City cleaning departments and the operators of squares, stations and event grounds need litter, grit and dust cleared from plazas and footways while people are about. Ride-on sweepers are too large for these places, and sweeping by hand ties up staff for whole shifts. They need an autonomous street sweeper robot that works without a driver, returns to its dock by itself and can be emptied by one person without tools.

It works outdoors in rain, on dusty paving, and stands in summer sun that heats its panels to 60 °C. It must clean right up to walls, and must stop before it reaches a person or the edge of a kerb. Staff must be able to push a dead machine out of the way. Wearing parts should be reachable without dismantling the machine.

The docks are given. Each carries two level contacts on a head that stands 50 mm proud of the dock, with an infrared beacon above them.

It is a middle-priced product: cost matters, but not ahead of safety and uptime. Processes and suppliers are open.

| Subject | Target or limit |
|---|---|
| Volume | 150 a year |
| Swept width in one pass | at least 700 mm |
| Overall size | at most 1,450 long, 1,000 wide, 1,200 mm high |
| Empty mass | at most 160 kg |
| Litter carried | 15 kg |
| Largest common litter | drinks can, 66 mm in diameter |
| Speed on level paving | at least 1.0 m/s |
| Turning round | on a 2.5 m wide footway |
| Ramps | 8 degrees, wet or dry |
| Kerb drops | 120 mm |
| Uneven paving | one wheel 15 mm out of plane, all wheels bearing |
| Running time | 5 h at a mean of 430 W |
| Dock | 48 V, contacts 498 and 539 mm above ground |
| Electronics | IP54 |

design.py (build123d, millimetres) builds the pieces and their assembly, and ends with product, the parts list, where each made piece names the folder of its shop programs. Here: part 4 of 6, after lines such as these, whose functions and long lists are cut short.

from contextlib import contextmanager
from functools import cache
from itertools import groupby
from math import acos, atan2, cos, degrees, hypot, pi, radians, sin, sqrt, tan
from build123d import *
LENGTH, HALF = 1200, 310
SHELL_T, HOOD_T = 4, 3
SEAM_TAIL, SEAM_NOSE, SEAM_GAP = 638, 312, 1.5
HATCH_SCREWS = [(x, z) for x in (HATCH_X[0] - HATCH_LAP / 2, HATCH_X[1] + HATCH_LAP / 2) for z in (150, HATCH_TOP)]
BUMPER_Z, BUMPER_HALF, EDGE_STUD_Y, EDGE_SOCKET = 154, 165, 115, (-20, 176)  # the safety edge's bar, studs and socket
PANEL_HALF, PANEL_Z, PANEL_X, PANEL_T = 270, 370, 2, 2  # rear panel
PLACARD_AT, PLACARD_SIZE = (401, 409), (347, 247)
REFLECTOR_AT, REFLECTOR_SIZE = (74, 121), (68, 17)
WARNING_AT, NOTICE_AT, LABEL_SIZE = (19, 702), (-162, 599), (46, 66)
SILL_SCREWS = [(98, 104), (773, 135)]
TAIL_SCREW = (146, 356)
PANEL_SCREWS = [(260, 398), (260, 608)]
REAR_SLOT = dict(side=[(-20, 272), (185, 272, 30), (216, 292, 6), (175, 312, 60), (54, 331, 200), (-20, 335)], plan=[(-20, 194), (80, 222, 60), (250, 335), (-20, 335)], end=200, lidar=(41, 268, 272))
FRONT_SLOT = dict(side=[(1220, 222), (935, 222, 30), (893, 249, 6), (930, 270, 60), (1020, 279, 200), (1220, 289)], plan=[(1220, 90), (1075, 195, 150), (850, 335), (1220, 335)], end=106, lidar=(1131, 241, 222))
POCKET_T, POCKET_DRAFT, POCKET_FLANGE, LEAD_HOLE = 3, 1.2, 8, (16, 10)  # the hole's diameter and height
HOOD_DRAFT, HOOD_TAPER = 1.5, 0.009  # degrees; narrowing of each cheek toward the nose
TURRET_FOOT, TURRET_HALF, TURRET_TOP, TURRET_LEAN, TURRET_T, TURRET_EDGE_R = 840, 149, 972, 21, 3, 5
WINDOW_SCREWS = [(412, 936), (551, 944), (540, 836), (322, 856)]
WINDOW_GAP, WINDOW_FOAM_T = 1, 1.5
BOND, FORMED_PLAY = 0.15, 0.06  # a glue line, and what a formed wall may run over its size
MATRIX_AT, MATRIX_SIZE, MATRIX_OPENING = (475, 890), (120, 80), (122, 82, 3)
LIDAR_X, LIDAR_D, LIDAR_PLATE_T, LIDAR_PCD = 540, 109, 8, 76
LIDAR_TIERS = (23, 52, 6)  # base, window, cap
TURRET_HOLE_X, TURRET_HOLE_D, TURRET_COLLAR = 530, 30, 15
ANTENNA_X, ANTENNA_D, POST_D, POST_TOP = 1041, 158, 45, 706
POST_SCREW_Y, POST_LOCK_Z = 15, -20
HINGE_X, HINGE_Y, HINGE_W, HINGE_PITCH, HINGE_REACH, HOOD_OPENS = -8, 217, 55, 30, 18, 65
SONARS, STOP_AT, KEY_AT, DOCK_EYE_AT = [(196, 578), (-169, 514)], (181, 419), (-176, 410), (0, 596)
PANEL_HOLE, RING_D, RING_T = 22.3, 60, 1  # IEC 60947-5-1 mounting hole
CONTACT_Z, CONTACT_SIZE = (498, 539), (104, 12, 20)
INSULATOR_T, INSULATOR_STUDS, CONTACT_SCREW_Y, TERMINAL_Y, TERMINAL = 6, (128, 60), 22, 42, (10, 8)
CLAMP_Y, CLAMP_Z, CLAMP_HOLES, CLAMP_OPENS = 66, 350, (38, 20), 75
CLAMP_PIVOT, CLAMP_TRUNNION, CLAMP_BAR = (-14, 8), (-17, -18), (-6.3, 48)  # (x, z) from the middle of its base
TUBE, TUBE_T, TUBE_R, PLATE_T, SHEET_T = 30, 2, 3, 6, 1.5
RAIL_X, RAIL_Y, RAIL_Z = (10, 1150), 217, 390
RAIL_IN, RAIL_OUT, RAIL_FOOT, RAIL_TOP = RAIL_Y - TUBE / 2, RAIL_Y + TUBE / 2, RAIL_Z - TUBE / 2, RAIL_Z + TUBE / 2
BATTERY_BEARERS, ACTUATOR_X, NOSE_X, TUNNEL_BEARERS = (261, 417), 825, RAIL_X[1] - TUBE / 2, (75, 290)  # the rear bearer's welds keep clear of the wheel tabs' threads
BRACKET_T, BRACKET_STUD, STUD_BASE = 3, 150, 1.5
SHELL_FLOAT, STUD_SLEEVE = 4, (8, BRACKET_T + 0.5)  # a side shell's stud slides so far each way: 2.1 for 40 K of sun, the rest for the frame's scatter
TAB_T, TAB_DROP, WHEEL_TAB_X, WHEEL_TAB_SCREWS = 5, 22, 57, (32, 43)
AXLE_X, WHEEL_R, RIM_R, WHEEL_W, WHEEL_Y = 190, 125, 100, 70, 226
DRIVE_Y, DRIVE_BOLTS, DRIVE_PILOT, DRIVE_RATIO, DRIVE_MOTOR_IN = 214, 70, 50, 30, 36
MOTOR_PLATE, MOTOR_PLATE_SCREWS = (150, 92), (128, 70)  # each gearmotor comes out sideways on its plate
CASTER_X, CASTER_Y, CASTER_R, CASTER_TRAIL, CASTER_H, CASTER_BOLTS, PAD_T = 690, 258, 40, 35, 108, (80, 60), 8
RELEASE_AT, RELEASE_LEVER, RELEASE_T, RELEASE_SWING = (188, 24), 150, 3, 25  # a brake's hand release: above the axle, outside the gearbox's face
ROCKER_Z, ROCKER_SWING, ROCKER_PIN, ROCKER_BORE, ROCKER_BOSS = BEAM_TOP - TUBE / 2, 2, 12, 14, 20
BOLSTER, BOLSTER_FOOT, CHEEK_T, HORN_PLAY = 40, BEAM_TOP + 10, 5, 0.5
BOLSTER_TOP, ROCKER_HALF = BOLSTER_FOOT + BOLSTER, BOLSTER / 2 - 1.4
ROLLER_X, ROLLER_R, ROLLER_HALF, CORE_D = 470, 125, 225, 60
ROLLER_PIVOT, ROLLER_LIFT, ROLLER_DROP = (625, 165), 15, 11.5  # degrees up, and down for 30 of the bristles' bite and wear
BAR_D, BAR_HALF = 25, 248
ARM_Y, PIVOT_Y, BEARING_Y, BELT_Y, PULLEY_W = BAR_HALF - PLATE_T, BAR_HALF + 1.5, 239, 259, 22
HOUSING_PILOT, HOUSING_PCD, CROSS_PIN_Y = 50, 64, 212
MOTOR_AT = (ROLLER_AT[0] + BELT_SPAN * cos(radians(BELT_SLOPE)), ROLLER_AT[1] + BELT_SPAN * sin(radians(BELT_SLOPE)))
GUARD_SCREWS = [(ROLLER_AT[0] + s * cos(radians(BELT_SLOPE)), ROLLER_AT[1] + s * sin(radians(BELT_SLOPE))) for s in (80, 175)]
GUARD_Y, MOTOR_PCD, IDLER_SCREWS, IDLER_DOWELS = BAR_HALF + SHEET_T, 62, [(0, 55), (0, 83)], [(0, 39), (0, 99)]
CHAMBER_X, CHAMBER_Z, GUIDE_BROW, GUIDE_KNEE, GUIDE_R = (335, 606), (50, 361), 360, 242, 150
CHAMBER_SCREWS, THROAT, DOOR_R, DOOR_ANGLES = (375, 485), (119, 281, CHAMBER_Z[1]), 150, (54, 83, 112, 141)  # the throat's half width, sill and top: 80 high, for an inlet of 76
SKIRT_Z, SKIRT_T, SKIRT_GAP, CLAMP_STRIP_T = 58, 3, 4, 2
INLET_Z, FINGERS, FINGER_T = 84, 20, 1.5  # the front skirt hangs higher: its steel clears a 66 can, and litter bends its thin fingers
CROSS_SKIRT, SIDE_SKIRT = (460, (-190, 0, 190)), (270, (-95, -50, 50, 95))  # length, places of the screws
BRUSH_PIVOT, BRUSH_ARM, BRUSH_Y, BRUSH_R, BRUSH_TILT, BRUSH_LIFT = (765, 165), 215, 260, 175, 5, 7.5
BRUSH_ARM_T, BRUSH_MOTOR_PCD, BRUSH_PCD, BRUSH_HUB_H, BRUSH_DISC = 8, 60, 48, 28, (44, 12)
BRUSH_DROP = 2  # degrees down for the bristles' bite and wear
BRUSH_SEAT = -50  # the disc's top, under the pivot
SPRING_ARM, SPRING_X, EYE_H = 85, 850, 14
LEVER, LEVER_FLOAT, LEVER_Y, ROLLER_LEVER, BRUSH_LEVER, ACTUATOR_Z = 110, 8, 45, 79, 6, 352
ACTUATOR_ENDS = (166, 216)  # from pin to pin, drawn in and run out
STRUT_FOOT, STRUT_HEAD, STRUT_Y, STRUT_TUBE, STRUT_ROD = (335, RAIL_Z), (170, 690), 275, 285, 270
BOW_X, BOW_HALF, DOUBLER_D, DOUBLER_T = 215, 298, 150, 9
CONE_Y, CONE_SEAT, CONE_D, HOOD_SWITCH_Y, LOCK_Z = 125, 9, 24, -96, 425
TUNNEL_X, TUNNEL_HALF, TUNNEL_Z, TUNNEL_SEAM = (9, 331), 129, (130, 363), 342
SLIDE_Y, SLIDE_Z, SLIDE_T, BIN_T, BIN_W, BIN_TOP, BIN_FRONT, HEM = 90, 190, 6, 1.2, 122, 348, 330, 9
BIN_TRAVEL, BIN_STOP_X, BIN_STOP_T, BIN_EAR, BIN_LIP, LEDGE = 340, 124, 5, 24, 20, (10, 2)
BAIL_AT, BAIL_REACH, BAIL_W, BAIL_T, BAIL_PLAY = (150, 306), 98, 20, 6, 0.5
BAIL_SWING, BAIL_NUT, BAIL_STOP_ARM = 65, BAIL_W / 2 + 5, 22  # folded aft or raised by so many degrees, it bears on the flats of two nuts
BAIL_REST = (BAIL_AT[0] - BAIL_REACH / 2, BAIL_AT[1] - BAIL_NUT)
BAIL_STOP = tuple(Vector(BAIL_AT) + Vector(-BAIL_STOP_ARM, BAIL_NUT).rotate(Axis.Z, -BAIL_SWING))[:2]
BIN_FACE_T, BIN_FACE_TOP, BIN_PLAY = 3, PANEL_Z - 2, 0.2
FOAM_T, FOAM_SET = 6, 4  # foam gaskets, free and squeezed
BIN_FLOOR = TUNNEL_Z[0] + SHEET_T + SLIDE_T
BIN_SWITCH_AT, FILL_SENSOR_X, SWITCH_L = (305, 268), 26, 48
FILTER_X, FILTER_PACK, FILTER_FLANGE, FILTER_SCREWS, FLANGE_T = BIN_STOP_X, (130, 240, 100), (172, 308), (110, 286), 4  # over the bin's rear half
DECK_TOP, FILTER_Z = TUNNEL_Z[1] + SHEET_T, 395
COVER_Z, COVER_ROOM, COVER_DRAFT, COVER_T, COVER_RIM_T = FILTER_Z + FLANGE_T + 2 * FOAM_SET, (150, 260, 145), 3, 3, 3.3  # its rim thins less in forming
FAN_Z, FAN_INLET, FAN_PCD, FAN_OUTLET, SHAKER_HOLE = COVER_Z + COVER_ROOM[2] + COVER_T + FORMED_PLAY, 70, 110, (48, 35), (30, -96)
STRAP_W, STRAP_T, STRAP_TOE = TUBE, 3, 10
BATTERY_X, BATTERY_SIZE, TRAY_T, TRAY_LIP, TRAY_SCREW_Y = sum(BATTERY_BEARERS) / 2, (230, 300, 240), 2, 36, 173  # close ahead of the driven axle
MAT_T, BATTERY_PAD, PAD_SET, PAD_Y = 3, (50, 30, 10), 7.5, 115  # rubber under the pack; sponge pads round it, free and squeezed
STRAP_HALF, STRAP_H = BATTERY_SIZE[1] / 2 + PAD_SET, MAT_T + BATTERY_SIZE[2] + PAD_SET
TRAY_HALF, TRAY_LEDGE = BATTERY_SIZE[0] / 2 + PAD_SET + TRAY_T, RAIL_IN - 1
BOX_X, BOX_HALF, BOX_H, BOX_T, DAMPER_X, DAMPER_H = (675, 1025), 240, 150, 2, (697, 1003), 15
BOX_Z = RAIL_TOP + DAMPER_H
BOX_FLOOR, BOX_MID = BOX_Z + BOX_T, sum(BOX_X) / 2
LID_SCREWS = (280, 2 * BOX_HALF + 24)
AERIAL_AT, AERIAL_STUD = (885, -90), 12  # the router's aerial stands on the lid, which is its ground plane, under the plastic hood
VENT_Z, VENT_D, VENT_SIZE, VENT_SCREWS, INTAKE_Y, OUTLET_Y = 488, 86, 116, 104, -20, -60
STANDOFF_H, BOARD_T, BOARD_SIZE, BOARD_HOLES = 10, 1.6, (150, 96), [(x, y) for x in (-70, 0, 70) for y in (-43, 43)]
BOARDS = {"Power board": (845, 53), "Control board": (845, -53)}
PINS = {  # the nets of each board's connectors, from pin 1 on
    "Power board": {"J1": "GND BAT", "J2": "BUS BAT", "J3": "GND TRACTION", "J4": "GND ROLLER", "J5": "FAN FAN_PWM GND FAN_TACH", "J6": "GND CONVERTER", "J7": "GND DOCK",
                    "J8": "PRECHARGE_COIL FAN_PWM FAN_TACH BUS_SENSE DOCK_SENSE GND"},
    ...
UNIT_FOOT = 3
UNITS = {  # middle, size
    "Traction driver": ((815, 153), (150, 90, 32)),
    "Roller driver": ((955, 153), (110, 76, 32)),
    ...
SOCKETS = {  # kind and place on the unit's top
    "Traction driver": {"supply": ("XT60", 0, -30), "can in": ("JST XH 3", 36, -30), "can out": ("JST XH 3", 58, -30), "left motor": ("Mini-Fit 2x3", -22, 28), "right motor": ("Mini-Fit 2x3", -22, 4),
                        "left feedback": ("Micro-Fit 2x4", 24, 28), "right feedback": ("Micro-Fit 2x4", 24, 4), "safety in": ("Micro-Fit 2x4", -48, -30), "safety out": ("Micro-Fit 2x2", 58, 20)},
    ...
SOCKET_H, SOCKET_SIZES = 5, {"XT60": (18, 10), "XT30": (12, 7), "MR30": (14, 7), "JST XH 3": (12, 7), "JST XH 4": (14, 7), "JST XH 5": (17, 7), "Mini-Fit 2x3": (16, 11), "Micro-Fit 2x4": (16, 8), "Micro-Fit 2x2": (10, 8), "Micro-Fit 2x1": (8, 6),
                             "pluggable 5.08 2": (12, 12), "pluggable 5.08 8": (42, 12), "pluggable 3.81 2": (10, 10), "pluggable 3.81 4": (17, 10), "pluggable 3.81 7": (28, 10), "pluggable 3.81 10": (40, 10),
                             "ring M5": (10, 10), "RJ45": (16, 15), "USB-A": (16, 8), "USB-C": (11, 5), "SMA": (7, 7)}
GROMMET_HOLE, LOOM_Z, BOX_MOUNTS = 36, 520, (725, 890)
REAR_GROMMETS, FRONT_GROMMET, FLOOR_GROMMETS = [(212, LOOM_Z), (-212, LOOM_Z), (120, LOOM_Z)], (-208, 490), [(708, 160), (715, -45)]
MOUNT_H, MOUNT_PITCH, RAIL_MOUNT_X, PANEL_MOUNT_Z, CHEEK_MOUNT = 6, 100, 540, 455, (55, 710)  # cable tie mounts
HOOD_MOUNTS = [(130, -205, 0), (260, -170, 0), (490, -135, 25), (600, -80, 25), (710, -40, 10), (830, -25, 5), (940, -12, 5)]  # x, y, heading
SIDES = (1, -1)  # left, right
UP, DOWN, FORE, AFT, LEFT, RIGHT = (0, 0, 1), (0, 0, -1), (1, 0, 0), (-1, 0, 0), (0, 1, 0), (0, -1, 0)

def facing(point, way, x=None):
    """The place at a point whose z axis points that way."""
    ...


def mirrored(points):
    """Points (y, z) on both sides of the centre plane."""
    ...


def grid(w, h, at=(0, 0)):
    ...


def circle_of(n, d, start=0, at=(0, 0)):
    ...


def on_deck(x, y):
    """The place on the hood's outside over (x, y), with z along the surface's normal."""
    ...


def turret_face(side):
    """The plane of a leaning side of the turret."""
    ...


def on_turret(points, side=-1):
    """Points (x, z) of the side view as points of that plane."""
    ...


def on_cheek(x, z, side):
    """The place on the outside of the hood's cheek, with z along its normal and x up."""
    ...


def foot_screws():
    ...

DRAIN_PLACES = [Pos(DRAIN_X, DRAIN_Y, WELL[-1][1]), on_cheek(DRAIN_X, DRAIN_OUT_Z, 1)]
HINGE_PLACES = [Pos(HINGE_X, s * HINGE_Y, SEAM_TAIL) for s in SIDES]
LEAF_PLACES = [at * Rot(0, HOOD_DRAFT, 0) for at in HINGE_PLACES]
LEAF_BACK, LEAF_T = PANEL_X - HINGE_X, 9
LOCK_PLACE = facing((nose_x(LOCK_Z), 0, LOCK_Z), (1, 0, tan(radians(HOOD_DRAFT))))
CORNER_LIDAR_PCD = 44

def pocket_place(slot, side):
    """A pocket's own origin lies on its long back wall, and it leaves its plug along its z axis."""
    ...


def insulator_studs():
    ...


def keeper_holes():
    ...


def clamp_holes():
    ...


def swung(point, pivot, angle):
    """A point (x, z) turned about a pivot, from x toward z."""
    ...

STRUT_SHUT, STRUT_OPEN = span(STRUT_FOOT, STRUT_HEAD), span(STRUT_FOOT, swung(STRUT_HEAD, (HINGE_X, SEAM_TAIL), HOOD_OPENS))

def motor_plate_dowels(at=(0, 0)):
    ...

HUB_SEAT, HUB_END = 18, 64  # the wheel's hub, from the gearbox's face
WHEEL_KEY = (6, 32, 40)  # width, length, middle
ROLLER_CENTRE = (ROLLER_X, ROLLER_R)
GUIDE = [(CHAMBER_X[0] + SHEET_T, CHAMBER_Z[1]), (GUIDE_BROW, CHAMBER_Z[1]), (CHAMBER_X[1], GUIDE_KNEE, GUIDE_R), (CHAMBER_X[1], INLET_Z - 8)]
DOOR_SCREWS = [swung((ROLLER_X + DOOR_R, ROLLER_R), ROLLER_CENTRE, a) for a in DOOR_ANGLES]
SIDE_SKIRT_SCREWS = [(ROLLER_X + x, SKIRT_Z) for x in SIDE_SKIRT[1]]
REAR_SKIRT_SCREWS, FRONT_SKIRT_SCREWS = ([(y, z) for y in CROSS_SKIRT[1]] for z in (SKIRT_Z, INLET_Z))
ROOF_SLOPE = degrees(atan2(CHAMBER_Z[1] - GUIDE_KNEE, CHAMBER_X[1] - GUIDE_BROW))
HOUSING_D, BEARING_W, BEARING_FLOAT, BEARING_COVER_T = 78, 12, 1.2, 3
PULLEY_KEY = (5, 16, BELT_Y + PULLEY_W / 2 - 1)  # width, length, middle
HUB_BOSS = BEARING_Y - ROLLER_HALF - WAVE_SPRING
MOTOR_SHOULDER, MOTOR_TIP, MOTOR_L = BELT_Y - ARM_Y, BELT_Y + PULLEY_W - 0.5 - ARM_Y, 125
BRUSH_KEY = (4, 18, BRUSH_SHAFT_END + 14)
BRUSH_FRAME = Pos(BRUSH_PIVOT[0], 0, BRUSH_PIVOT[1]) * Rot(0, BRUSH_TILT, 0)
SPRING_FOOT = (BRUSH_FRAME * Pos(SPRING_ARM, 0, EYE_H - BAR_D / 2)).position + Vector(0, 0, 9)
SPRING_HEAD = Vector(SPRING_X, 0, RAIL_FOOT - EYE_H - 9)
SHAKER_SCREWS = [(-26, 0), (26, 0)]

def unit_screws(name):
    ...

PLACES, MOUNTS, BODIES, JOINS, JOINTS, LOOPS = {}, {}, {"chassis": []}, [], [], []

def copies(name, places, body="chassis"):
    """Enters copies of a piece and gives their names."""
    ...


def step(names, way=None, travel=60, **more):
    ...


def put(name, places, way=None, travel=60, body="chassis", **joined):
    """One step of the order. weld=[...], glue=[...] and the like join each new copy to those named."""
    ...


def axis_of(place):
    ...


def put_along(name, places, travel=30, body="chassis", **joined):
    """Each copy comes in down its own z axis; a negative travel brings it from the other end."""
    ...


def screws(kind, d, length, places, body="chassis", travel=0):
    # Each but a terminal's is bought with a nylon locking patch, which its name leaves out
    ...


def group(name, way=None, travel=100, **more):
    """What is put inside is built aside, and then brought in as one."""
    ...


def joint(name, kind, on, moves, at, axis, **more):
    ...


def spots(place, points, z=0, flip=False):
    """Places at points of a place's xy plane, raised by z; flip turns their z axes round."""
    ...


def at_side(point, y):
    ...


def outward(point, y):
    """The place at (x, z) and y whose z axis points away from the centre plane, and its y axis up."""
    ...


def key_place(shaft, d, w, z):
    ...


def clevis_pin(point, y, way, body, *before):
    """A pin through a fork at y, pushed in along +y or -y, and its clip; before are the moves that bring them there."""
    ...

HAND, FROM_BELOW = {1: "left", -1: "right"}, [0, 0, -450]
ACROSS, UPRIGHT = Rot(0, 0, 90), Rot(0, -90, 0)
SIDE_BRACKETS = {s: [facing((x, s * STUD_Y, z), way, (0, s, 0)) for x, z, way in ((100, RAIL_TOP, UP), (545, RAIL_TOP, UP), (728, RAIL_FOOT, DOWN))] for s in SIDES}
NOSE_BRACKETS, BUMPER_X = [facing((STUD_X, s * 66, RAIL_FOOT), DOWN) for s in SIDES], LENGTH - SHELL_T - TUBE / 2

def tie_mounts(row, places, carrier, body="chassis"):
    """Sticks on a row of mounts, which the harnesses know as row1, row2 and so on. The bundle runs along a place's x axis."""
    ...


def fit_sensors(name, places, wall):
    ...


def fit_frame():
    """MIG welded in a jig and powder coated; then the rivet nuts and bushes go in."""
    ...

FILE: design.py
def fit_rocker():
    on_axis = lambda x, way: facing((CASTER_X + x, 0, ROCKER_Z), (way, 0, 0))
    with group("rocker", DOWN):
        beam = put("Caster beam", Pos(CASTER_X, 0, ROCKER_Z) * ACROSS, body="rocker")
        boss = put_along("Rocker boss", [on_axis(0, 1)], 40, "rocker", weld=beam)
        put("Caster pad", [Pos(CASTER_X, s * CASTER_Y, CASTER_H) for s in SIDES], DOWN, body="rocker", weld=beam)
        put_along("Rocker bush", [on_axis(s * ROCKER_HALF, -s) for s in SIDES], -20, "rocker", press=boss)
    put_along("Rocker pin", [on_axis(BOLSTER / 2 + CHEEK_T, -1)], 70)
    put_along("Lock nut M10", [on_axis(BOLSTER / 2 + CHEEK_T, 1)])
    joint("rocker", "hinge", "chassis", "rocker", (CASTER_X, 0, ROCKER_Z), FORE, range=[-ROCKER_SWING, ROCKER_SWING], holds_by="load")


def fit_drive(s):
    """It goes in and comes out sideways, past nothing but the side shell and the wheel."""
    hand, at = HAND[s], outward((AXLE_X, WHEEL_R), s * DRIVE_Y)
    wheel, rotor, release = (f"{hand} {name}" for name in ("wheel", "rotor", "brake release"))
    cam, k = at * Pos(0, *RELEASE_AT), SIDES.index(s) + 1
    put_along("Plate dowel", spots(at, motor_plate_dowels(), -PLATE_T), 15, press=[f"Drive plate-{k}"])
    with group(f"{hand} drive", (0, s, 0), 180):
        unit = [n for name in ("Drive gearbox", "Drive motor", "Drive brake", "Drive encoder", "Output seal") for n in copies(name, at)]
        unit += copies("Output bearing", [at * Pos(0, 0, z) for z in (-68, -12)]) + copies("Drive shaft", at, wheel) + copies("Drive rotor", at, rotor)
        step(unit + copies("Release cam", cam, release))
        put_along("Release lever", [cam], 15, release)
        put_along("Lock nut M6", [cam * Pos(0, 0, RELEASE_T)], 15, release)
        put_along("Motor plate", [at], 100)
        screws("Cap", 8, 20, spots(at, grid(DRIVE_BOLTS, DRIVE_BOLTS), PLATE_T))
    screws("Cap", 6, 12, spots(at, grid(*MOTOR_PLATE_SCREWS), PLATE_T))
    put("Wheel key", key_place(at, 20, WHEEL_KEY[0], WHEEL_KEY[2]), UP, 10, wheel)
    step(copies("Wheel", at, wheel) + copies("Tyre", at, wheel), (0, s, 0), 100)
    put_along("Wheel washer", [at * Pos(0, 0, HUB_END)], body=wheel)
    put_along("Lock nut M12", [at * Pos(0, 0, HUB_END + 6)], body=wheel)
    put("Wheel tab", Pos(0, 0, SILL_SCREWS[0][1]) * Rot(90 - 90 * s, 0, 0), (0, s, 0), 100)
    screws("Button", 5, 10, [outward((x, SILL_SCREWS[0][1]), s * (DRIVE_Y + TAB_T)) for x in WHEEL_TAB_SCREWS])
    joint(wheel, "hinge", "chassis", wheel, at.position, LEFT)
    joint(rotor, "hinge", "chassis", rotor, (at * Pos(0, 130, -DRIVE_MOTOR_IN)).position, UP)
    joint(release, "hinge", "chassis", release, (cam * Pos(0, 0, -20)).position, LEFT, range=[0, RELEASE_SWING], holds_by=[f"Drive brake-{k}", f"Release cam-{k}"])


def fit_caster(s):
    swivel, roll = f"{HAND[s]} caster", f"{HAND[s]} caster wheel"
    top, axle = Pos(CASTER_X, s * CASTER_Y, CASTER_H), outward((CASTER_X - CASTER_TRAIL, CASTER_R), s * CASTER_Y)
    step(copies("Caster plate", top, "rocker") + copies("Caster fork", top, swivel) + copies("Caster wheel", axle, roll), DOWN)
    screws("Button", 8, 12, spots(top, grid(*CASTER_BOLTS), -4, flip=True), "rocker")
    joint(swivel, "hinge", "rocker", swivel, top.position - Vector(0, 0, 13), UP)
    joint(roll, "hinge", swivel, roll, axle.position, LEFT)


def fit_pivot_screws(pivot, body):
    put_along("Pivot screw", [outward(pivot, s * BAR_HALF) for s in SIDES], body=body)


def fit_actuator(name, pivot, angle, s, body):
    """A lift's actuator, from its lug on the frame to the lever that stands at that angle. The controller reads its potentiometer, and lowers a brush until its motor's current shows the bite."""
    foot, tip = (ACTUATOR_X, ACTUATOR_Z), swung((pivot[0] + LEVER, pivot[1]), pivot, angle)
    a, b = Vector(at_side(foot, s * LEVER_Y)), Vector(at_side(tip, s * LEVER_Y))
    way, case, ram = (b - a).normalized(), f"{name} actuator", f"{name} actuator rod"
    sideways = Vector(0, s, 0).cross(way)
    step(copies("Actuator", facing(a, way, sideways), case) + copies("Actuator rod", facing(b, -way, sideways), ram), path=[list(sideways * -60)] * (s > 0) + [[170, 0, 0], FROM_BELOW])
    clevis_pin(foot, s * LEVER_Y, s, case)
    clevis_pin(tip, s * LEVER_Y, s, ram)
    joint(f"{case} swing", "hinge", "chassis", case, a, LEFT)
    joint(case, "slide", case, ram, b - way * 80, way, range=[round(end - (b - a).length, 1) for end in ACTUATOR_ENDS])
    LOOPS.append({"between": [ram, body], "at": list(b), "axis": LEFT})  # the pin rests at one end of a slot that lets the brush ride up


def fit_roller_frame():
    pivot, body = Pos(at_side(ROLLER_PIVOT, 0)), "roller frame"
    with group("roller frame", path=[[-40, 0, 0], [0, 0, -400]]):
        bar = put("Lift bar", pivot, body=body)
        put("Lift lever", pivot * Pos(0, LEVER_Y, 0) * Rot(0, -ROLLER_LEVER, 0), LEFT, 220, body, weld=bar)
        put("Drive arm", pivot * Pos(0, -BAR_HALF, 0), RIGHT, 20, body, weld=bar)
        stub = put("Idler stub", pivot * Pos(0, ARM_Y - PLATE_T, 0), LEFT, 20, body, weld=bar)
        put_along("Idler dowel", [pivot * outward(p, ARM_Y - PLATE_T) for p in IDLER_DOWELS], 15, body, press=stub)
    fit_pivot_screws(ROLLER_PIVOT, body)
    joint("roller lift", "hinge", "chassis", body, pivot.position, LEFT, range=[-ROLLER_DROP, ROLLER_LIFT])


def fit_skirt(kind, at, holes, t=SKIRT_T):
    put_along(f"{kind} skirt", [at], 10)
    put_along("Side strip" if kind == "Side" else "Cross strip", [at * Pos(0, 0, t)], 10)
    screws("Button", 5, 10 if t == SKIRT_T else 8, spots(at, [(x, 0) for x in holes], t + CLAMP_STRIP_T))


def fit_chamber():
    with group("chamber", path=[[2, 0, 0], FROM_BELOW]):
        guide = put("Chamber guide", Pos())
        roof = Pos(at_side(GUIDE[1], 0)) * Rot(0, ROOF_SLOPE, 0)
        put("Deflector", [roof * Pos(66, s * 172, 0) * Rot(0, 0, 40 * s) for s in SIDES], DOWN, weld=guide)  # spot welds
        bulkhead = put("Bulkhead", Pos(CHAMBER_X[0], 0, 0), AFT, weld=guide)
        wall = put("Drive wall", Pos(0, -RAIL_OUT, 0), RIGHT, weld=guide + bulkhead)
        arch = put("Door wall", Pos(0, RAIL_OUT, 0), LEFT, weld=guide + bulkhead)
        put_along("Clinch nut", [facing((CHAMBER_X[1], *p), AFT) for p in FRONT_SKIRT_SCREWS], 10, press=guide)
        put_along("Clinch nut", [facing((CHAMBER_X[0] + SHEET_T, *p), FORE) for p in REAR_SKIRT_SCREWS], 10, press=bulkhead)
        put_along("Clinch nut", [facing(at_side(p, -RAIL_OUT), LEFT) for p in SIDE_SKIRT_SCREWS], 10, press=wall)
        put_along("Clinch nut", [facing(at_side(p, RAIL_OUT), RIGHT) for p in DOOR_SCREWS], 10, press=arch)
        for s, flange in zip(SIDES, arch + wall):
            put_along("Large clinch nut", [facing((x, s * RAIL_Y, RAIL_FOOT - SHEET_T), DOWN) for x in CHAMBER_SCREWS], 6, press=[flange])
        put("Throat gasket", Pos(CHAMBER_X[0] - FOAM_T, 0, 0), AFT, 10, glue=bulkhead)
    bolts = [Pos(x, s * RAIL_Y, RAIL_TOP) for s in SIDES for x in CHAMBER_SCREWS]  # the rails' holes let it shift 1 each way
    put_along("Washer M6", bolts)
    screws("Button", 6, 40, [at * Pos(0, 0, 1.6) for at in bolts])
    fit_skirt("Rear", facing((CHAMBER_X[0], 0, SKIRT_Z), AFT, RIGHT), CROSS_SKIRT[1])
    fit_skirt("Front", facing((CHAMBER_X[1] + SHEET_T, 0, INLET_Z), FORE), CROSS_SKIRT[1], FINGER_T)
    fit_skirt("Side", outward((ROLLER_X, SKIRT_Z), -RAIL_OUT - SHEET_T), SIDE_SKIRT[1])


def fit_roller_bearing(name, s, play):
    at, body = outward(ROLLER_CENTRE, s * BEARING_Y), "roller frame"
    with group(f"{HAND[s]} roller bearing", (0, s, 0), 50):
        housing = put(name, at, body=body)
        outer, _ = step(copies("Bearing outer ring", at, body) + copies("Bearing inner ring", at, "roller"), (0, s, 0), 20)
        JOINS.extend([[outer, *housing, "press"]] * (not play))  # the inner ring slides on, and the screw in the shaft's end clamps it
    put_along("Bearing cover", [at * Pos(0, 0, BEARING_W + play)], 40, body)
    screws("Button", 5, 12, spots(at, circle_of(4, HOUSING_PCD, 45), BEARING_W + play + BEARING_COVER_T), body)


def fit_shaft_end(at, body):
    put_along("End washer", [at], 10, body)
    screws("Cap", 6, 16, [at * Pos(0, 0, 2)], body)


ROLLER_MOTOR_PLACE = outward((ROLLER_PIVOT[0] + MOTOR_AT[0], ROLLER_PIVOT[1] + MOTOR_AT[1]), -ARM_Y)


def fit_roller():
    """The belt is on the right. Idler arm, door and brush come off to the left, through the hatch."""
    shaft, motor, pivot = facing(at_side(ROLLER_CENTRE, 0), RIGHT), ROLLER_MOTOR_PLACE, Pos(at_side(ROLLER_PIVOT, 0))
    with group("roller", LEFT, 620):
        spindle = put("Roller shaft", shaft, body="roller")
        put("Roller hub", outward(ROLLER_CENTRE, -ROLLER_HALF), RIGHT, 100, "roller")
        put("Cross pin", facing((ROLLER_X, -CROSS_PIN_Y, ROLLER_R + 35), DOWN), UP, 80, "roller", press=spindle)
        put("Roller brush", shaft, LEFT, 500, "roller")
        put("Roller hub", outward(ROLLER_CENTRE, ROLLER_HALF), LEFT, 60, "roller")
        put("Wave spring", outward(ROLLER_CENTRE, ROLLER_HALF + HUB_BOSS), LEFT, 30, "roller")
    with group("door", LEFT, 100):
        door = put("Chamber door", Pos(0, RAIL_OUT + 2 * SHEET_T, 0))
        put_along("Clinch nut", [facing(at_side(p, RAIL_OUT + SHEET_T), RIGHT) for p in SIDE_SKIRT_SCREWS], 10, press=door)
    screws("Button", 5, 8, [outward(p, RAIL_OUT + 2 * SHEET_T) for p in DOOR_SCREWS])
    fit_skirt("Side", outward((ROLLER_X, SKIRT_Z), RAIL_OUT + 2 * SHEET_T), SIDE_SKIRT[1])
    put("Idler arm", pivot * Pos(0, BAR_HALF, 0), LEFT, 80, "roller frame")
    screws("Button", 6, 12, [pivot * outward(p, BAR_HALF) for p in IDLER_SCREWS], "roller frame")
    fit_roller_bearing("Bearing housing", -1, 0)
    fit_roller_bearing("Idler housing", 1, BEARING_FLOAT)
    fit_shaft_end(outward(ROLLER_CENTRE, BEARING_Y + BEARING_W), "roller")
    step(copies("Roller motor", motor, "roller frame") + copies("Roller rotor", motor, "roller rotor"), LEFT, 50)
    screws("Cap", 5, 16, spots(motor, circle_of(4, MOTOR_PCD, 45), PLATE_T), "roller frame")
    put("Guard back", pivot, RIGHT, 45, "roller frame")
    put_along("Pulley spacer", [shaft * Pos(0, 0, BEARING_Y + BEARING_W)], 40, "roller")
    put("Pulley key", key_place(shaft, 17, PULLEY_KEY[0], PULLEY_KEY[2]), UP, 10, "roller")
    put("Pulley key", key_place(motor, 14, PULLEY_KEY[0], PULLEY_KEY[2] - ARM_Y), UP, 10, "roller rotor")
    put_along("Roller pulley", [shaft * Pos(0, 0, BELT_Y)], 30, "roller")
    put_along("Motor pulley", [motor * Pos(0, 0, MOTOR_SHOULDER)], 30, "roller rotor")
    fit_shaft_end(shaft * Pos(0, 0, BELT_Y + PULLEY_W), "roller")
    fit_shaft_end(motor * Pos(0, 0, MOTOR_SHOULDER + PULLEY_W), "roller rotor")
    step(copies("Belt", pivot * Pos(0, -BELT_Y - PULLEY_W / 2, 0), "roller frame"), in_place="wound")  # endless: it goes on with the small pulley, the motor slid in
    put("Belt guard", pivot, RIGHT, 50, "roller frame")
    screws("Button", 5, 10, [pivot * outward(p, -GUARD_Y - 3) for p in GUARD_SCREWS], "roller frame", 55)
    joint("roller", "hinge", "roller frame", "roller", shaft.position, RIGHT)
    joint("roller rotor", "hinge", "roller frame", "roller rotor", motor.position, RIGHT)
    fit_actuator("roller", ROLLER_PIVOT, ROLLER_LEVER, 1, "roller frame")


def brush_motor_place(s):
    return BRUSH_FRAME * Pos(BRUSH_ARM, s * BRUSH_Y, -BAR_D / 2)


def fit_side_brushes():
    pivot, body = Pos(at_side(BRUSH_PIVOT, 0)), "brush frame"
    with group("brush frame", FORE, 60):
        bar = put("Lift bar", pivot, body=body)
        put("Lift lever", pivot * Pos(0, -LEVER_Y, 0) * Rot(0, -BRUSH_LEVER, 0) * Rot(180, 0, 0), RIGHT, 220, body, weld=bar)
        put("Brush arm", [BRUSH_FRAME * Pos(0, 0, -(BAR_D + BRUSH_ARM_T) / 2) * Rot(90 - 90 * s, 0, 0) for s in SIDES], DOWN, 30, body, weld=bar)
    fit_pivot_screws(BRUSH_PIVOT, body)
    joint("brush lift", "hinge", "chassis", body, pivot.position, RIGHT, range=[-BRUSH_DROP, BRUSH_LIFT])
    fit_actuator("brush", BRUSH_PIVOT, BRUSH_LEVER, -1, body)
    for s in SIDES:
        motor, brush = brush_motor_place(s), f"{HAND[s]} brush"
        seat = motor * Pos(0, 0, BRUSH_SEAT + BAR_D / 2) * Rot(0, 0, 90)
        step(copies(f"{HAND[s].title()} brush motor", motor, body) + copies("Brush shaft", motor, brush), axis_of(motor), 50)
        screws("Button", 5, 16, spots(motor, circle_of(4, BRUSH_MOTOR_PCD, 45), -BRUSH_ARM_T, flip=True), body)
        put("Brush key", key_place(motor, 12, BRUSH_KEY[0], BRUSH_KEY[2]), LEFT, 10, brush)
        put_along("Brush hub", [seat], -40, brush)
        fit_shaft_end(seat * Rot(180, 0, 0), brush)
        put_along("Side brush", [seat], -30, brush)
        screws("Cap", 5, 20, spots(seat, circle_of(3, BRUSH_PCD), -BRUSH_DISC[1], flip=True), brush)
        joint(brush, "hinge", body, brush, motor.position, axis_of(motor) * -s)
        put_along("Eye bolt", [BRUSH_FRAME * Pos(SPRING_ARM, s * RAIL_Y, -BAR_D / 2)], 15, body)
        put_along("Eye bolt", [facing((SPRING_X, s * RAIL_Y, RAIL_FOOT), DOWN)], 15)
        put("Brush spring", facing(SPRING_FOOT + Vector(0, s * RAIL_Y, 0), SPRING_HEAD - SPRING_FOOT), (0, s, 0), 40)


FILTER_PLACE, FAN_PLACE = Pos(FILTER_X, 0, FILTER_Z), Pos(FILTER_X, 0, FAN_Z)
SHAKER_PLACE = FILTER_PLACE * Pos(0, 0, FOAM_SET + FILTER_PACK[2] + 8)
SQUEEZED = Pos(0, 0, (FOAM_SET - FOAM_T) / 2)  # a gasket is drawn free, sunk into both its faces

def fit_dust_path():
    with group("tunnel", AFT, 350):
        tunnel = put("Tunnel", Pos())
        with group("deck", UP):
            deck = put("Filter deck", Pos())
            put("Bin stop", Pos(BIN_STOP_X, 0, TUNNEL_Z[1] - BIN_STOP_T), DOWN, weld=deck)
            put("Baffle", Pos(), DOWN, weld=deck)  # spot welds
        chute = [put("Dust chute", Pos(FILTER_X, 0, DECK_TOP) * Rot(0, 0, turn), UP, weld=deck)[0] for turn in (0, 180)]
        JOINS.extend([[*deck, *tunnel, "weld"], [*chute, "weld"]])  # TIG
        seat = put("Filter seat", FILTER_PLACE, UP, weld=chute)
        tie_mounts("tunnel", [facing((45, s * (TUNNEL_HALF + SHEET_T), 290), (0, s, 0), UP) for s in SIDES], tunnel)
        put_along("Clinch nut", spots(FILTER_PLACE, grid(*FILTER_SCREWS), -SHEET_T, flip=True), 10, press=seat)
        for s in SIDES:
            guide, holes = facing((0, s * (TUNNEL_HALF - SLIDE_T), SLIDE_Z), (0, -s, 0)), [(x, 0) for x in TUNNEL_BEARERS]
            put_along("Bin slide", [guide])
            screws("Sunk", 6, 16, spots(guide, holes, -0.48))
            put_along("Lock nut M6", spots(guide, holes, -SLIDE_T - SHEET_T, flip=True))
        fit_sensors("Guard switch", [facing(at_side(BIN_SWITCH_AT, -TUNNEL_HALF), LEFT)], SHEET_T)
    fit_sensors("Range sensor", [facing((FILL_SENSOR_X, 0, TUNNEL_Z[1]), DOWN, LEFT)], SHEET_T)  # reports a full bin
    put("Bin slide", [Pos(0, s * SLIDE_Y, BIN_FLOOR) for s in SIDES], AFT, 350)
    screws("Sunk", 6, 20, [Pos(x, s * SLIDE_Y, BIN_FLOOR - 0.48) for x in TUNNEL_BEARERS for s in SIDES])
    put("Filter gasket", FILTER_PLACE * SQUEEZED, UP)
    put("Filter spacer", spots(FILTER_PLACE, grid(*FILTER_SCREWS)), UP)
    put("Filter", FILTER_PLACE * Pos(0, 0, FOAM_SET), UP)
    put("Filter gasket", FILTER_PLACE * Pos(0, 0, FOAM_SET + FLANGE_T) * SQUEEZED, UP, 100)
    put("Shaker", SHAKER_PLACE, UP)
    screws("Button", 5, 10, spots(SHAKER_PLACE, SHAKER_SCREWS, 4))
    with group("filter cover", UP, 160):
        cover = put("Filter cover", Pos(FILTER_X, 0, COVER_Z))
        put("Small grommet", FAN_PLACE * Pos(*SHAKER_HOLE, -COVER_T - FORMED_PLAY), UP, 15, snap=cover)
        blower = step(copies("Blower", FAN_PLACE) + copies("Impeller", FAN_PLACE, "impeller"), UP)[:1]
        screws("Button", 5, 10, spots(FAN_PLACE, circle_of(4, FAN_PCD, 45), -COVER_T - FORMED_PLAY, flip=True))
        put("Exhaust duct", FAN_PLACE * Pos(FAN_OUTLET[0], 85, FAN_OUTLET[1]), LEFT, 30, glue=blower)
    screws("Button", 5, 20, spots(Pos(FILTER_X, 0, COVER_Z), grid(*FILTER_SCREWS), COVER_RIM_T))
    joint("fan", "hinge", "chassis", "impeller", FAN_PLACE.position + Vector(0, 0, 80), UP)


BATTERY_PLACE = Pos(BATTERY_X, 0, RAIL_TOP + TRAY_T + MAT_T)
INTAKE_PLACE, OUTLET_PLACE = facing((BOX_X[1], INTAKE_Y, VENT_Z), FORE), facing((BOX_X[0], OUTLET_Y, VENT_Z), AFT)


def fit_battery():
    """The pack stands on rubber, between sponge pads on the tray's lips and under the straps; it touches no steel."""
    floor = RAIL_TOP + TRAY_T
    tray = put("Battery tray", Pos(BATTERY_X, 0, RAIL_TOP), UP)
    put("Battery mat", [Pos(x, 0, floor) for x in BATTERY_BEARERS], UP, glue=tray)
    put_along("Battery pad", [facing((BATTERY_X + s * (TRAY_HALF - TRAY_T), y, floor + 20), (-s, 0, 0)) for s in SIDES for y in (-PAD_Y, PAD_Y)], glue=tray)
    tie_mounts("cross", [facing((BATTERY_X + TRAY_HALF, k * MOUNT_PITCH, floor + 20), FORE) for k in (1, 0, -1)] + [Pos(BATTERY_X, 12 - TRAY_LEDGE, floor)], tray)
    pack, sunk = put("Battery", BATTERY_PLACE, UP), Pos(0, 0, (PAD_SET - BATTERY_PAD[2]) / 2)
    pads = [facing((x, s * PAD_Y, floor + STRAP_H - PAD_SET), UP, LEFT) for s in SIDES for x in BATTERY_BEARERS]
    pads += [facing((x, s * (STRAP_HALF - PAD_SET), floor + 35), (0, s, 0), UP) for s in SIDES for x in BATTERY_BEARERS]
    put_along("Battery pad", [at * sunk for at in pads], 12, glue=pack)  # drawn free, sunk into both its faces
    put("Battery strap", [Pos(x, 0, floor) * ACROSS for x in BATTERY_BEARERS], UP, 270)
    screws("Cap", 6, 16, [Pos(x, s * TRAY_SCREW_Y, floor + STRAP_T) for x in BATTERY_BEARERS for s in SIDES])


def fit_electrics():
    feet = [(x, s * RAIL_Y) for x in DAMPER_X for s in SIDES]
    put_along("Damper", spots(Pos(), feet, RAIL_TOP))
    with group("electronics", UP):
        box = put("Electronics box", Pos(0, 0, BOX_Z))
        put_along("Clinch nut", spots(Pos(BOX_MID, 0, BOX_Z), grid(*LID_SCREWS), BOX_H - BOX_T, flip=True), 10, press=box)
        put_along("Small clinch nut", [at for name, (middle, _) in UNITS.items() for at in spots(Pos(*middle), unit_screws(name), BOX_Z, flip=True)], 10, press=box)
        put_along("Standoff", [at for middle in BOARDS.values() for at in spots(Pos(*middle), BOARD_HOLES, BOX_Z)], -15, press=box)
        grommets = [facing((BOX_X[0], *p), FORE) for p in REAR_GROMMETS] + [facing((BOX_X[1] - BOX_T, *FRONT_GROMMET), FORE)] + spots(Pos(), FLOOR_GROMMETS, BOX_Z)
        put_along("Grommet", grommets, 12, snap=box)
        on_vents = lambda z, flip=False: [at for vent in (INTAKE_PLACE, OUTLET_PLACE) for at in spots(vent, grid(VENT_SCREWS, VENT_SCREWS), z, flip)]
        put_along("Small clinch nut", on_vents(-BOX_T, True), 10, press=box)
        step(copies("Box fan", INTAKE_PLACE) + copies("Box fan rotor", INTAKE_PLACE, "box fan"), FORE, 40)  # carries off 110 W with a rise of 8 K
        put_along("Outlet filter", [OUTLET_PLACE])
        screws("Button", 4, 8, on_vents(UNIT_FOOT), travel=50)
        tie_mounts("box", [facing((x, s * (BOX_HALF - BOX_T), LOOM_Z), (0, -s, 0)) for s in SIDES for x in BOX_MOUNTS], box)
        tie_mounts("wall", [facing((BOX_X[0] + BOX_T, 20, LOOM_Z + 20), FORE)], box)
        for name, middle in BOARDS.items():
            put(name, Pos(*middle, BOX_Z + STANDOFF_H), UP, 160)
            screws("Cap", 3, 8, spots(Pos(*middle), BOARD_HOLES, BOX_Z + STANDOFF_H + BOARD_T))
        for name, (middle, _) in UNITS.items():
            put(name, Pos(*middle, BOX_FLOOR), UP, 160)
            screws("Button", 4, 8, spots(Pos(*middle), unit_screws(name), BOX_FLOOR + UNIT_FOOT), travel=60)
    screws("Button", 6, 10, spots(Pos(), feet, BOX_FLOOR))
    joint("box fan", "hinge", "chassis", "box fan", (INTAKE_PLACE * Pos(0, 0, 12)).position, FORE)


def on_tail(point, x=PANEL_X):
    """The place at (y, z) on the tail, with z pointing aft and y up."""
    return facing((x, *point), AFT, RIGHT)


def fit_rear_panel():
    back = PANEL_X + PANEL_T
    with group("rear panel", AFT):
        panel = put("Rear panel", Pos())
        put_along("Panel stud", [facing((PANEL_X, *p), FORE) for p in insulator_studs()], -20, press=panel)
        insulator = facing((back, 0, sum(CONTACT_Z) / 2), FORE)
        put_along("Insulator", [insulator])
        put_along("Lock nut M4", spots(insulator, grid(*INSULATOR_STUDS), INSULATOR_T))
        put_along("Contact bar", [on_tail((0, z), back) for z in CONTACT_Z])
        screws("Cap", 5, 16, [facing((back + INSULATOR_T, s * CONTACT_SCREW_Y, z), FORE) for z in CONTACT_Z for s in SIDES])
        terminals = [facing((back, TERMINAL_Y, z), FORE) for z in CONTACT_Z]
        put_along("Terminal sleeve", terminals)  # the screw clamps ring, sleeve and bar metal to metal
        screws("Cap", 5, 16, [at * Pos(0, 0, TERMINAL[1]) for at in terminals])
        put_along("Notice label", [on_tail(NOTICE_AT)], glue=panel)
        devices = [*SONARS, STOP_AT, KEY_AT]
        put_along("Legend ring", [on_tail(p) for p in devices])
        *sonars, stop, key = (on_tail(p, PANEL_X - RING_T) for p in devices)
        put_along("Sonar", sonars, 50)
        step(copies("Stop switch", stop) + copies("Stop mushroom", stop, "stop button"), AFT)
        step(copies("Key switch", key) + copies("Key barrel", key, "key"), AFT)
        put_along("Panel nut", [facing((back, *p), FORE) for p in devices], 50)
        put("Dock receiver", on_tail(DOCK_EYE_AT, back), FORE, 20, glue=panel)
        tie_mounts("panel", [facing((back, k * MOUNT_PITCH, PANEL_MOUNT_Z), FORE) for k in (-1, 0, 1)], panel)
        put("Keeper", [Pos(PANEL_X, s * CLAMP_Y, CLAMP_Z) for s in SIDES], AFT)
        put("Clamp bar", Pos(), FORE, 20)
        screws("Button", 4, 12, [on_tail(p, PANEL_X - 4) for p in keeper_holes()])
    screws("Button", 5, 8, [on_tail(p) for p in mirrored(PANEL_SCREWS)])
    joint("stop button", "slide", "chassis", "stop button", stop.position, FORE, range=[0, 4], holds_by=["Stop switch-1", "Stop mushroom-1"])
    joint("key", "hinge", "chassis", "key", key.position, FORE, range=[-45, 45])


def corner_lidar_place(slot, s):
    x, y, z = slot["lidar"]
    return Pos(x, s * y, z) * Rot(0, 0, 90 - 90 * s)


def fit_pocket(name, slot, s, shell):
    at = corner_lidar_place(slot, s)
    way = Vector(1 if slot is FRONT_SLOT else -1, s, 0)
    put(name, pocket_place(slot, s), -way, 30, glue=shell)
    step(copies("Corner lidar", at) + copies("Corner lidar dome", at), way, 110)
    screws("Cap", 3, 8, spots(at, circle_of(2, CORNER_LIDAR_PCD), -POCKET_T - FORMED_PLAY, flip=True))


def fit_shells():
    on_bracket = lambda brackets, x: [at * facing((x, 0, BRACKET_STUD), AFT) for at in brackets]
    for s in SIDES:
        hand = HAND[s].title()
        with group(f"{HAND[s]} shell", (0, s, 0), 200):
            shell = put(f"{hand} shell", Pos())
            put_along("Bonding stud", on_bracket(SIDE_BRACKETS[s], STUD_BASE), glue=shell)
            fit_pocket(f"{hand} rear pocket", REAR_SLOT, s, shell)
            put_along("Reflector", [outward(REFLECTOR_AT, s * HALF)], glue=shell)
            if s < 0:
                put_along("Placard", [outward(PLACARD_AT, -HALF)], glue=shell)
            else:
                put_along("Small rivet nut", [outward(p, HALF) for p in HATCH_SCREWS], 15, crimp=shell)
        put_along("Stud sleeve", on_bracket(SIDE_BRACKETS[s], 0), 16)  # the nut clamps washer and sleeve, and leaves the bracket free
        put_along("End washer", on_bracket(SIDE_BRACKETS[s], -STUD_SLEEVE[1]), 14)
        put_along("Lock nut M6", on_bracket(SIDE_BRACKETS[s], -STUD_SLEEVE[1] - 2), 14)
        screws("Button", 5, 10, [on_tail((s * TAIL_SCREW[0], TAIL_SCREW[1]), 0)])
    with group("nose shell", FORE, 460):
        shell = put("Nose shell", Pos())
        put_along("Bonding stud", on_bracket(NOSE_BRACKETS, STUD_BASE), glue=shell)
        for s in SIDES:
            fit_pocket(f"{HAND[s].title()} front pocket", FRONT_SLOT, s, shell)
    put_along("Lock nut M6", on_bracket(NOSE_BRACKETS, -BRACKET_T), 14)
    screws("Button", 5, 10, [outward(p, s * HALF) for s in SIDES for p in SILL_SCREWS])
    put("Safety edge", Pos(LENGTH, 0, BUMPER_Z), FORE)
    put_along("Lock nut M6", [facing((BUMPER_X - TUBE / 2, s * EDGE_STUD_Y, BUMPER_Z), AFT) for s in SIDES], 14)
    put("Roller hatch", Pos(0, HALF + WINDOW_GAP + SHELL_T, 0), LEFT)
    screws("Button", 4, 12, [outward(p, HALF + WINDOW_GAP + SHELL_T) for p in HATCH_SCREWS])
    seal = step(copies("Hood seal", Pos()), in_place="wound")  # stuck on from its reel
    JOINS.extend([*seal, f"{name}-1", "glue"] for name in ("Left shell", "Right shell", "Nose shell", "Rear panel"))


LIDAR_PLACE = Pos(LIDAR_X, 0, TURRET_TOP + FORMED_PLAY + LIDAR_PLATE_T)


def display_place(s):
    return Location(turret_face(s)) * Pos(*on_turret([MATRIX_AT], s)[0], WINDOW_GAP)


def fit_turret(hood):
    with group("turret", UP):
        turret = put("Turret", Pos(), body="hood")
        foot = put("Turret foot", Pos(), DOWN, body="hood", glue=turret)
        put_along("Insert", [at * Pos(0, 0, BOND) * Rot(180, 0, 0) for at in foot_screws()], 15, "hood", press=foot)
        JOINS.extend([copy, *hood, "glue"] for copy in turret + foot)
        plate = put("Lidar plate", LIDAR_PLACE * Pos(0, 0, -LIDAR_PLATE_T), UP, body="hood", glue=turret)
        put_along("Lidar dowel", spots(LIDAR_PLACE, circle_of(2, LIDAR_PCD, 90), -LIDAR_PLATE_T), body="hood", press=plate)
        step([n for k, name in enumerate(("Lidar base", "Lidar window", "Lidar cap")) for n in copies(name, LIDAR_PLACE * Pos(0, 0, sum(LIDAR_TIERS[:k])), "hood")], UP)
        screws("Cap", 5, 20, spots(LIDAR_PLACE, circle_of(3, LIDAR_PCD, 180), -LIDAR_PLATE_T - FORMED_PLAY - TURRET_T, flip=True), "hood")
        for s in SIDES:
            face = Location(turret_face(s))
            put_along("Small rivet nut", spots(face, on_turret(WINDOW_SCREWS, s)), 15, "hood", crimp=turret)
    screws("Button", 5, 10, [at * Pos(0, 0, -HOOD_T - 0.03) * Rot(180, 0, 0) for at in foot_screws()], "hood")


def fit_windows():
    """They close the turret once the lidar has been plugged through their openings."""
    for s in SIDES:
        face = Location(turret_face(s))
        put("Window gasket", face * Pos(0, 0, WINDOW_GAP / 2) * Rot(90 + 90 * s, 0, 0), axis_of(face), 20, "hood")
        with group(f"{HAND[s]} display", axis_of(face), 30):
            window = put(f"{HAND[s].title()} window", face * Pos(0, 0, WINDOW_GAP), body="hood")
            put_along("Display", [display_place(s)], -20, "hood", glue=window)
        screws("Button", 4, 8, spots(face, on_turret(WINDOW_SCREWS, s), WINDOW_GAP + 2), "hood")


def fit_hood_frame(hood):
    with group("hood frame", DOWN, 120):
        bow = put("Hood bow", Pos(BOW_X, 0, STRUT_HEAD[1]) * ACROSS, body="hood")
        bonded = []
        for s, leaf in zip(SIDES, LEAF_PLACES):
            arm = put("Hood arm", Pos(0, s * STRUT_Y, 0), AFT, body="hood", weld=bow)
            bonded += put_along("Hinge backing", [leaf * facing((LEAF_BACK + HOOD_T, 0, HINGE_REACH), FORE)], -30, "hood", weld=arm)
        for s in SIDES:
            bonded += put(f"{HAND[s].title()} bow shoe", Pos(), (0, s, 0), body="hood", glue=bow)
    JOINS.extend([copy, *hood, "glue"] for copy in bonded)


def fit_hood():
    leaf_screws = lambda places, z: [at * facing((LEAF_BACK - LEAF_T, s * HINGE_PITCH / 2, z), AFT) for at in places for s in SIDES]
    with group("hood", UP, 400):
        hood = put("Hood", Pos(), body="hood")
        step(copies("Light strip", Pos(), "hood"), in_place="wound")  # stuck on from its reel
        JOINS.append(["Light strip-1", *hood, "glue"])
        fit_hood_frame(hood)
        brackets = put("Locator bracket", [Pos(0, s * CONE_Y, 0) for s in SIDES], AFT, body="hood", glue=hood)
        put_along("Guard magnet", [facing((NOSE_X, HOOD_SWITCH_Y, RAIL_TOP + CONE_SEAT), DOWN)], 10, "hood", glue=brackets[1:])
        y, z = WARNING_AT
        put_along("Warning label", [Pos(PANEL_X, y, SEAM_TAIL) * Rot(0, HOOD_DRAFT, 0) * facing((0, 0, z - SEAM_TAIL), AFT)], 10, "hood", glue=hood)
        for s in SIDES:
            fit_strut(s)
        tie_mounts("deck", [on_deck(x, y) * Pos(0, 0, -HOOD_T - 0.15) * Rot(180, 0, -heading) for x, y, heading in HOOD_MOUNTS], hood, "hood")
        tie_mounts("cheek", [on_cheek(*CHEEK_MOUNT, -1) * Pos(0, 0, -HOOD_T - 0.05) * Rot(180, 0, 0)], hood, "hood")
        put_along("Drain fitting", DRAIN_PLACES, 40, "hood")
        put_along("Panel nut", [at * Pos(0, 0, -HOOD_T) * Rot(180, 0, 0) for at in DRAIN_PLACES], 40, "hood")
        put_along("Turret grommet", [on_deck(TURRET_HOLE_X, 0) * Pos(0, 0, -HOOD_T - 0.1)], 12, "hood", snap=hood)
        fit_turret(hood)
        top = Pos(ANTENNA_X, 0, POST_TOP)
        put_along("Post doubler", [on_deck(ANTENNA_X, 0)], -30, "hood", glue=hood)
        put("Antenna post", top, UP, body="hood", glue=hood)  # bedded in adhesive sealant
        screws("Button", 5, 20, spots(on_deck(ANTENNA_X, 0), [(0, s * POST_SCREW_Y) for s in SIDES], -HOOD_T - DOUBLER_T, flip=True), "hood")
        step(copies("Antenna", top, "hood") + copies("Antenna stud", top, "hood"), UP)
        screws("Button", 5, 20, [top * facing((0, -26.5, POST_LOCK_Z), RIGHT)], "hood")  # its tip locks the stud
        fit_windows()
        step(copies("Hood lock", LOCK_PLACE, "hood") + copies("Lock spindle", LOCK_PLACE, "hood lock"), axis_of(LOCK_PLACE))
        put_along("Panel nut", spots(LOCK_PLACE, [(0, 0)], -HOOD_T, flip=True), body="hood")
    for fixed, moving in zip(HINGE_PLACES, LEAF_PLACES):
        step(copies("Hinge", fixed) + copies("Hinge leaf", moving, "hood"), AFT)
    screws("Sunk", 5, 18, leaf_screws(HINGE_PLACES, -HINGE_REACH))
    screws("Sunk", 5, 18, leaf_screws(LEAF_PLACES, HINGE_REACH), "hood")
    for s in SIDES:
        clevis_pin(STRUT_FOOT, s * STRUT_Y, s, f"{HAND[s]} strut rod", [0, 0, -30], [-1, 4 * s, 0], FROM_BELOW)
    seat, inward = LOCK_PLACE * Pos(0, 0, -25.2), list(axis_of(LOCK_PLACE) * -12)
    step(copies("Lock hook", seat, "hood lock"), path=[inward, [0, -17, 0], FROM_BELOW])  # hook, nut and the struts' lower pins go in with the hood open
    step(copies("Lock nut M6", seat * Rot(180, 0, 0), "hood lock"), path=[inward, [0, -17, 0], FROM_BELOW])
    joint("hood", "hinge", "chassis", "hood", (HINGE_X, 0, SEAM_TAIL), RIGHT, range=[0, HOOD_OPENS], after={"hood lock": 90}, holds_by=["Strut tube-1", "Strut rod-1"])
    joint("hood lock", "hinge", "hood", "hood lock", LOCK_PLACE.position, -axis_of(LOCK_PLACE), range=[0, 90], holds_by=["Hood lock-1", "Lock spindle-1"])


def fit_strut(s):
    """Pinned to the hood on the bench; its lower fork drops over the lug as the hood comes down."""
    a, b = Vector(at_side(STRUT_FOOT, s * STRUT_Y)), Vector(at_side(STRUT_HEAD, s * STRUT_Y))
    way, piston, tube = (b - a).normalized(), f"{HAND[s]} strut rod", f"{HAND[s]} strut"
    sideways = Vector(LEFT).cross(way)
    step(copies("Strut rod", facing(a, way, sideways), piston) + copies("Strut tube", facing(b, -way, sideways), tube), -way, 45)
    clevis_pin(STRUT_HEAD, s * STRUT_Y, s, tube)
    joint(f"{tube} swing", "hinge", "chassis", piston, a, LEFT)
    joint(tube, "slide", piston, tube, a + way * 150, way, range=[0, STRUT_OPEN - STRUT_SHUT])
    LOOPS.append({"between": [tube, "hood"], "at": list(b), "axis": LEFT})


def fit_bin():
    with group("bin", AFT, 350):
        tub = put("Bin", Pos(), body="bin")
        side = put("Bin side", Pos(), LEFT, body="bin", weld=tub)  # TIG
        face = put("Bin face", Pos(), AFT, body="bin", weld=tub + side)
        put("Bin ledge", Pos(PANEL_X + BIN_FACE_T + LEDGE[0] / 2, 0, BIN_FACE_TOP - LEDGE[1]), UP, body="bin", weld=face)
        put("Bin seal", Pos(), FORE, 340, "bin", glue=face)
        inside = BIN_W - BIN_T
        inward = lambda point, depth: [facing(at_side(point, s * (inside - depth)), (0, -s, 0)) for s in SIDES]
        put_along("Guard magnet", inward(BIN_SWITCH_AT, 0)[1:], 10, "bin", glue=tub)
        put("Bail", Pos(at_side(BAIL_AT, 0)), UP, body="bail")
        put_along("Bail sleeve", inward(BAIL_AT, 0), 10, "bin")
        put_along("End washer", inward(BAIL_AT, BAIL_T + 2 * BAIL_PLAY), 10, "bin")
        for point, length, depth, turn in ((BAIL_AT, 20, BAIL_T + 2 * BAIL_PLAY + 2, 0), (BAIL_REST, 10, 0, 0), (BAIL_STOP, 10, 0, BAIL_SWING)):
            screws("Button", 6, length, [outward(point, s * BIN_W) for s in SIDES], "bin")
            put_along("Lock nut M6", [at * Rot(0, 0, -s * turn) for s, at in zip(SIDES, inward(point, depth))], 15, "bin")
    for k, s in enumerate(SIDES, 1):
        at, lever, hook = Pos(PANEL_X, s * CLAMP_Y, CLAMP_Z), f"{HAND[s]} clamp", f"{HAND[s]} hook"
        step(copies("Clamp base", at, "bin") + copies("Clamp lever", at, lever) + copies("Clamp grip", at, lever) + copies("Clamp hook", at, hook), path=[[0, 0, 5], [-40, 0, 0]])
        joint(lever, "hinge", "bin", lever, at.position + Vector(at_side(CLAMP_PIVOT, 0)), LEFT, range=[0, CLAMP_OPENS], holds_by=[f"Clamp base-{k}", f"Clamp lever-{k}"])  # the hook's pull holds it there, past centre
        joint(hook, "hinge", lever, hook, at.position + Vector(at_side(CLAMP_TRUNNION, 0)), RIGHT, range=[0, 90])
    screws("Button", 4, 6, [on_tail(p, PANEL_X - 2.5) for p in clamp_holes()], "bin")
    joint("bin", "slide", "chassis", "bin", (BAIL_AT[0], 0, BIN_FLOOR), AFT, range=[0, BIN_TRAVEL], comes_out=True, after={f"{hand} clamp": CLAMP_OPENS for hand in HAND.values()})
    joint("bail", "hinge", "bin", "bail", at_side(BAIL_AT, 0), LEFT, range=[0, BAIL_SWING], holds_by="hand", after={**JOINTS[-1]["after"], "bin": BIN_TRAVEL})


AERIAL_PLACE = Pos(*AERIAL_AT, BOX_Z + BOX_H + FOAM_SET + BOX_T)


def fit_box_lid():
    top = Pos(BOX_MID, 0, BOX_Z + BOX_H)
    put("Box gasket", top * SQUEEZED, UP)
    put("Lid spacer", spots(top, grid(*LID_SCREWS)), UP)
    with group("box lid", UP):
        put("Box lid", top * Pos(0, 0, FOAM_SET))
        put_along("Mobile aerial", [AERIAL_PLACE])
        put_along("Switch nut", spots(AERIAL_PLACE, [(0, 0)], -BOX_T, flip=True))
    screws("Button", 5, 10, spots(top, grid(*LID_SCREWS), FOAM_SET + BOX_T))


def fit_all():
    fit_frame()
    fit_rocker()
    for s in SIDES:
        fit_caster(s)
    fit_dust_path()
    fit_roller_frame()
    fit_chamber()
    fit_roller()
    for s in SIDES:
        fit_drive(s)
    fit_side_brushes()
    fit_battery()
    fit_electrics()
    fit_rear_panel()
    fit_shells()
    fit_box_lid()
    fit_hood()
    fit_bin()


# ---------------------------------------------------------------- wiring
# Currents are the fuses'. The key switch wakes the battery's BMS, which reports over CAN and takes charge even when off or flat.
# BAT       48 V 40 A  battery, main fuse, power board; feeds BUS and the converter (10 A, draws 6); the charge (15 A) comes in through two ideal diodes
# BUS       48 V 40 A  BAT through the contactor; feeds traction driver (20 A, draws 14), roller driver (10 A, draws 7) and blower (5 A, draws 2.5)
# +24V      24 V 15 A  converter; feeds computer (3 A), router with the roof lidar (2 A), and as AUX24 (2 A) safety relay, range sensors, box fan and light strip
# SAFE24    24 V 6.3 A through the safety relay's first contact; feeds the side brushes (2.5 A each, limited to 3.1)
# SAFE_AUX  24 V  3 A  through its second contact; feeds the lifts (1 A each, limited to 1.5) and the shaker
# SAFE_COIL 24 V  2 A  AUX24 through its third contact; feeds the contactor, whose mirror contact must close before a reset
# +5V        5 V  2 A  control board; feeds sonars, dock receiver, displays and the 3.3 V logic
# These draws are the limits, 29.5 A together: 74% of the main fuse and of its 10 mm2 leads.
# Sweeping on the level takes 420 W (wheels 60, roller 130, blower 90, side brushes 60, electronics 80): 6.5 hours on 90% of the pack.
# Wheel motors, brakes, encoders: traction driver, Power loom.  Roller motor: roller driver, Roller lead.  Brushes, lifts and their potentiometers: control board, Brush loom.
# Stop, reset, bin switch and rear lidars' fields (Tail loom), hood switch, safety edge and front lidars' fields (Nose loom), brake releases (Power loom): safety relay.
# Each cuts wheels and roller twice, and the brakes close: by the contactor, and by two torque-off channels that come straight from the relay's solid-state outputs (Torque-off leads).
# The corner lidars' fields reach 900 ahead and round the corners, for a stop of 730 from 1.31 m/s (0.25 s, then 2.1 m/s2); the rear ones count while reversing.
# They are muted only while the traction driver's monitor holds 0.1 m/s, as at walls and the dock: a stop then takes 27, within the edge's 45.
# Fill and four drop sensors: control board; corner lidars' data: computer; Tail and Nose looms.  Mobile aerial: router, Aerial lead.
# The drop sensors switch at 345 in the nose and 275 in the tail: past the ground beyond the crest of an 8 degree ramp, short of that below a 120 kerb.
# CAN runs from the battery through control board, computer and traction driver to the roller driver, and is terminated at those two ends.
# Roof lidar: router; antenna: receiver; displays and strip: control board; Hinge loom, then Turret loom, Antenna lead and Strip lead.

HARNESSES = []
SUPPLIES = "BAT CELLS BUS TRACTION ROLLER FAN CONVERTER DOCK +24V AUX24 BRUSH_FEED LIFT_FEED SAFE24 SAFE_AUX SAFE_COIL COMPUTER ROUTER +5V +3V3".split()
COLOURS = "brown blue yellow green white grey violet orange".split()


def on_board(board, ref):
    """An end, with the nets of its pins."""
    return {"board": f"{board} board-1", "ref": ref, "keyed": f"labelled {ref}"}, PINS[f"{board} board"][ref]


def on_copy(copy, by, place, nets, **more):
    return {"on": copy, "by": by, "at": list(place.position), "out": list(axis_of(place)), "row": list(Plane(place).x_dir), **more}, nets


def on_unit(unit, label, nets, out=UP):
    ((x, y), size), (kind, u, v) = UNITS[unit], SOCKETS[unit][label]
    return on_copy(f"{unit}-1", kind, facing((x + u, y + v, BOX_FLOOR + size[2] + SOCKET_H), out, FORE if out == UP else UP), nets, keyed=f"labelled {label}")


def tie(mount, radius, aside=0):
    """A bundle of that radius tied to a mount."""
    copy, place = MOUNTS[mount]
    return {"tie": copy, "at": list((place * Pos(0, aside, MOUNT_H + radius)).position), "along": list(Plane(place).x_dir)}


def ties(radius, mounts, aside=0):
    return {mount: tie(mount, radius, aside) for mount in mounts.split()}


def braided(*via):
    return {"via": list(via), "cover": "braid"}

def harness(name, ends, runs, links=(), cables=(), after="@electronics", **holds):
    """A link (from, to, size, amps, nets) joins free pins of the same net; without nets, all that its second end has."""
    free, wires = {label: nets.split() for label, (_, nets) in ends.items()}, []
    for a, b, size, amps, *only in links:
        for net in [n for n in free[b] if n and n in free[a] and (not only or n in only)]:
            i, j = free[a].index(net), free[b].index(net)
            free[a][i] = free[b][j] = None
            colour = "black" if net == "GND" else "red" if net in SUPPLIES else COLOURS[len(wires) % len(COLOURS)]
            wires.append([net, f"{a}.{i + 1}", f"{b}.{j + 1}", f"{size} {colour}", amps])
    HARNESSES.append({"name": name, "after": after, "ends": {label: end for label, (end, _) in ends.items()}, "holds": holds, "runs": runs, "wires": wires, "cables": list(cables)})


def jumper(name, a, b, length, *links):
    harness(name, {"a": a, "b": b}, [{"via": ["a", length, "b"], "cover": "twisted"}], [("a", "b", *link) for link in links])


def cable(kind, d, a, b, amps=0):
    return {"kind": kind, "d": d, "from": a, "to": b, "amps": amps}
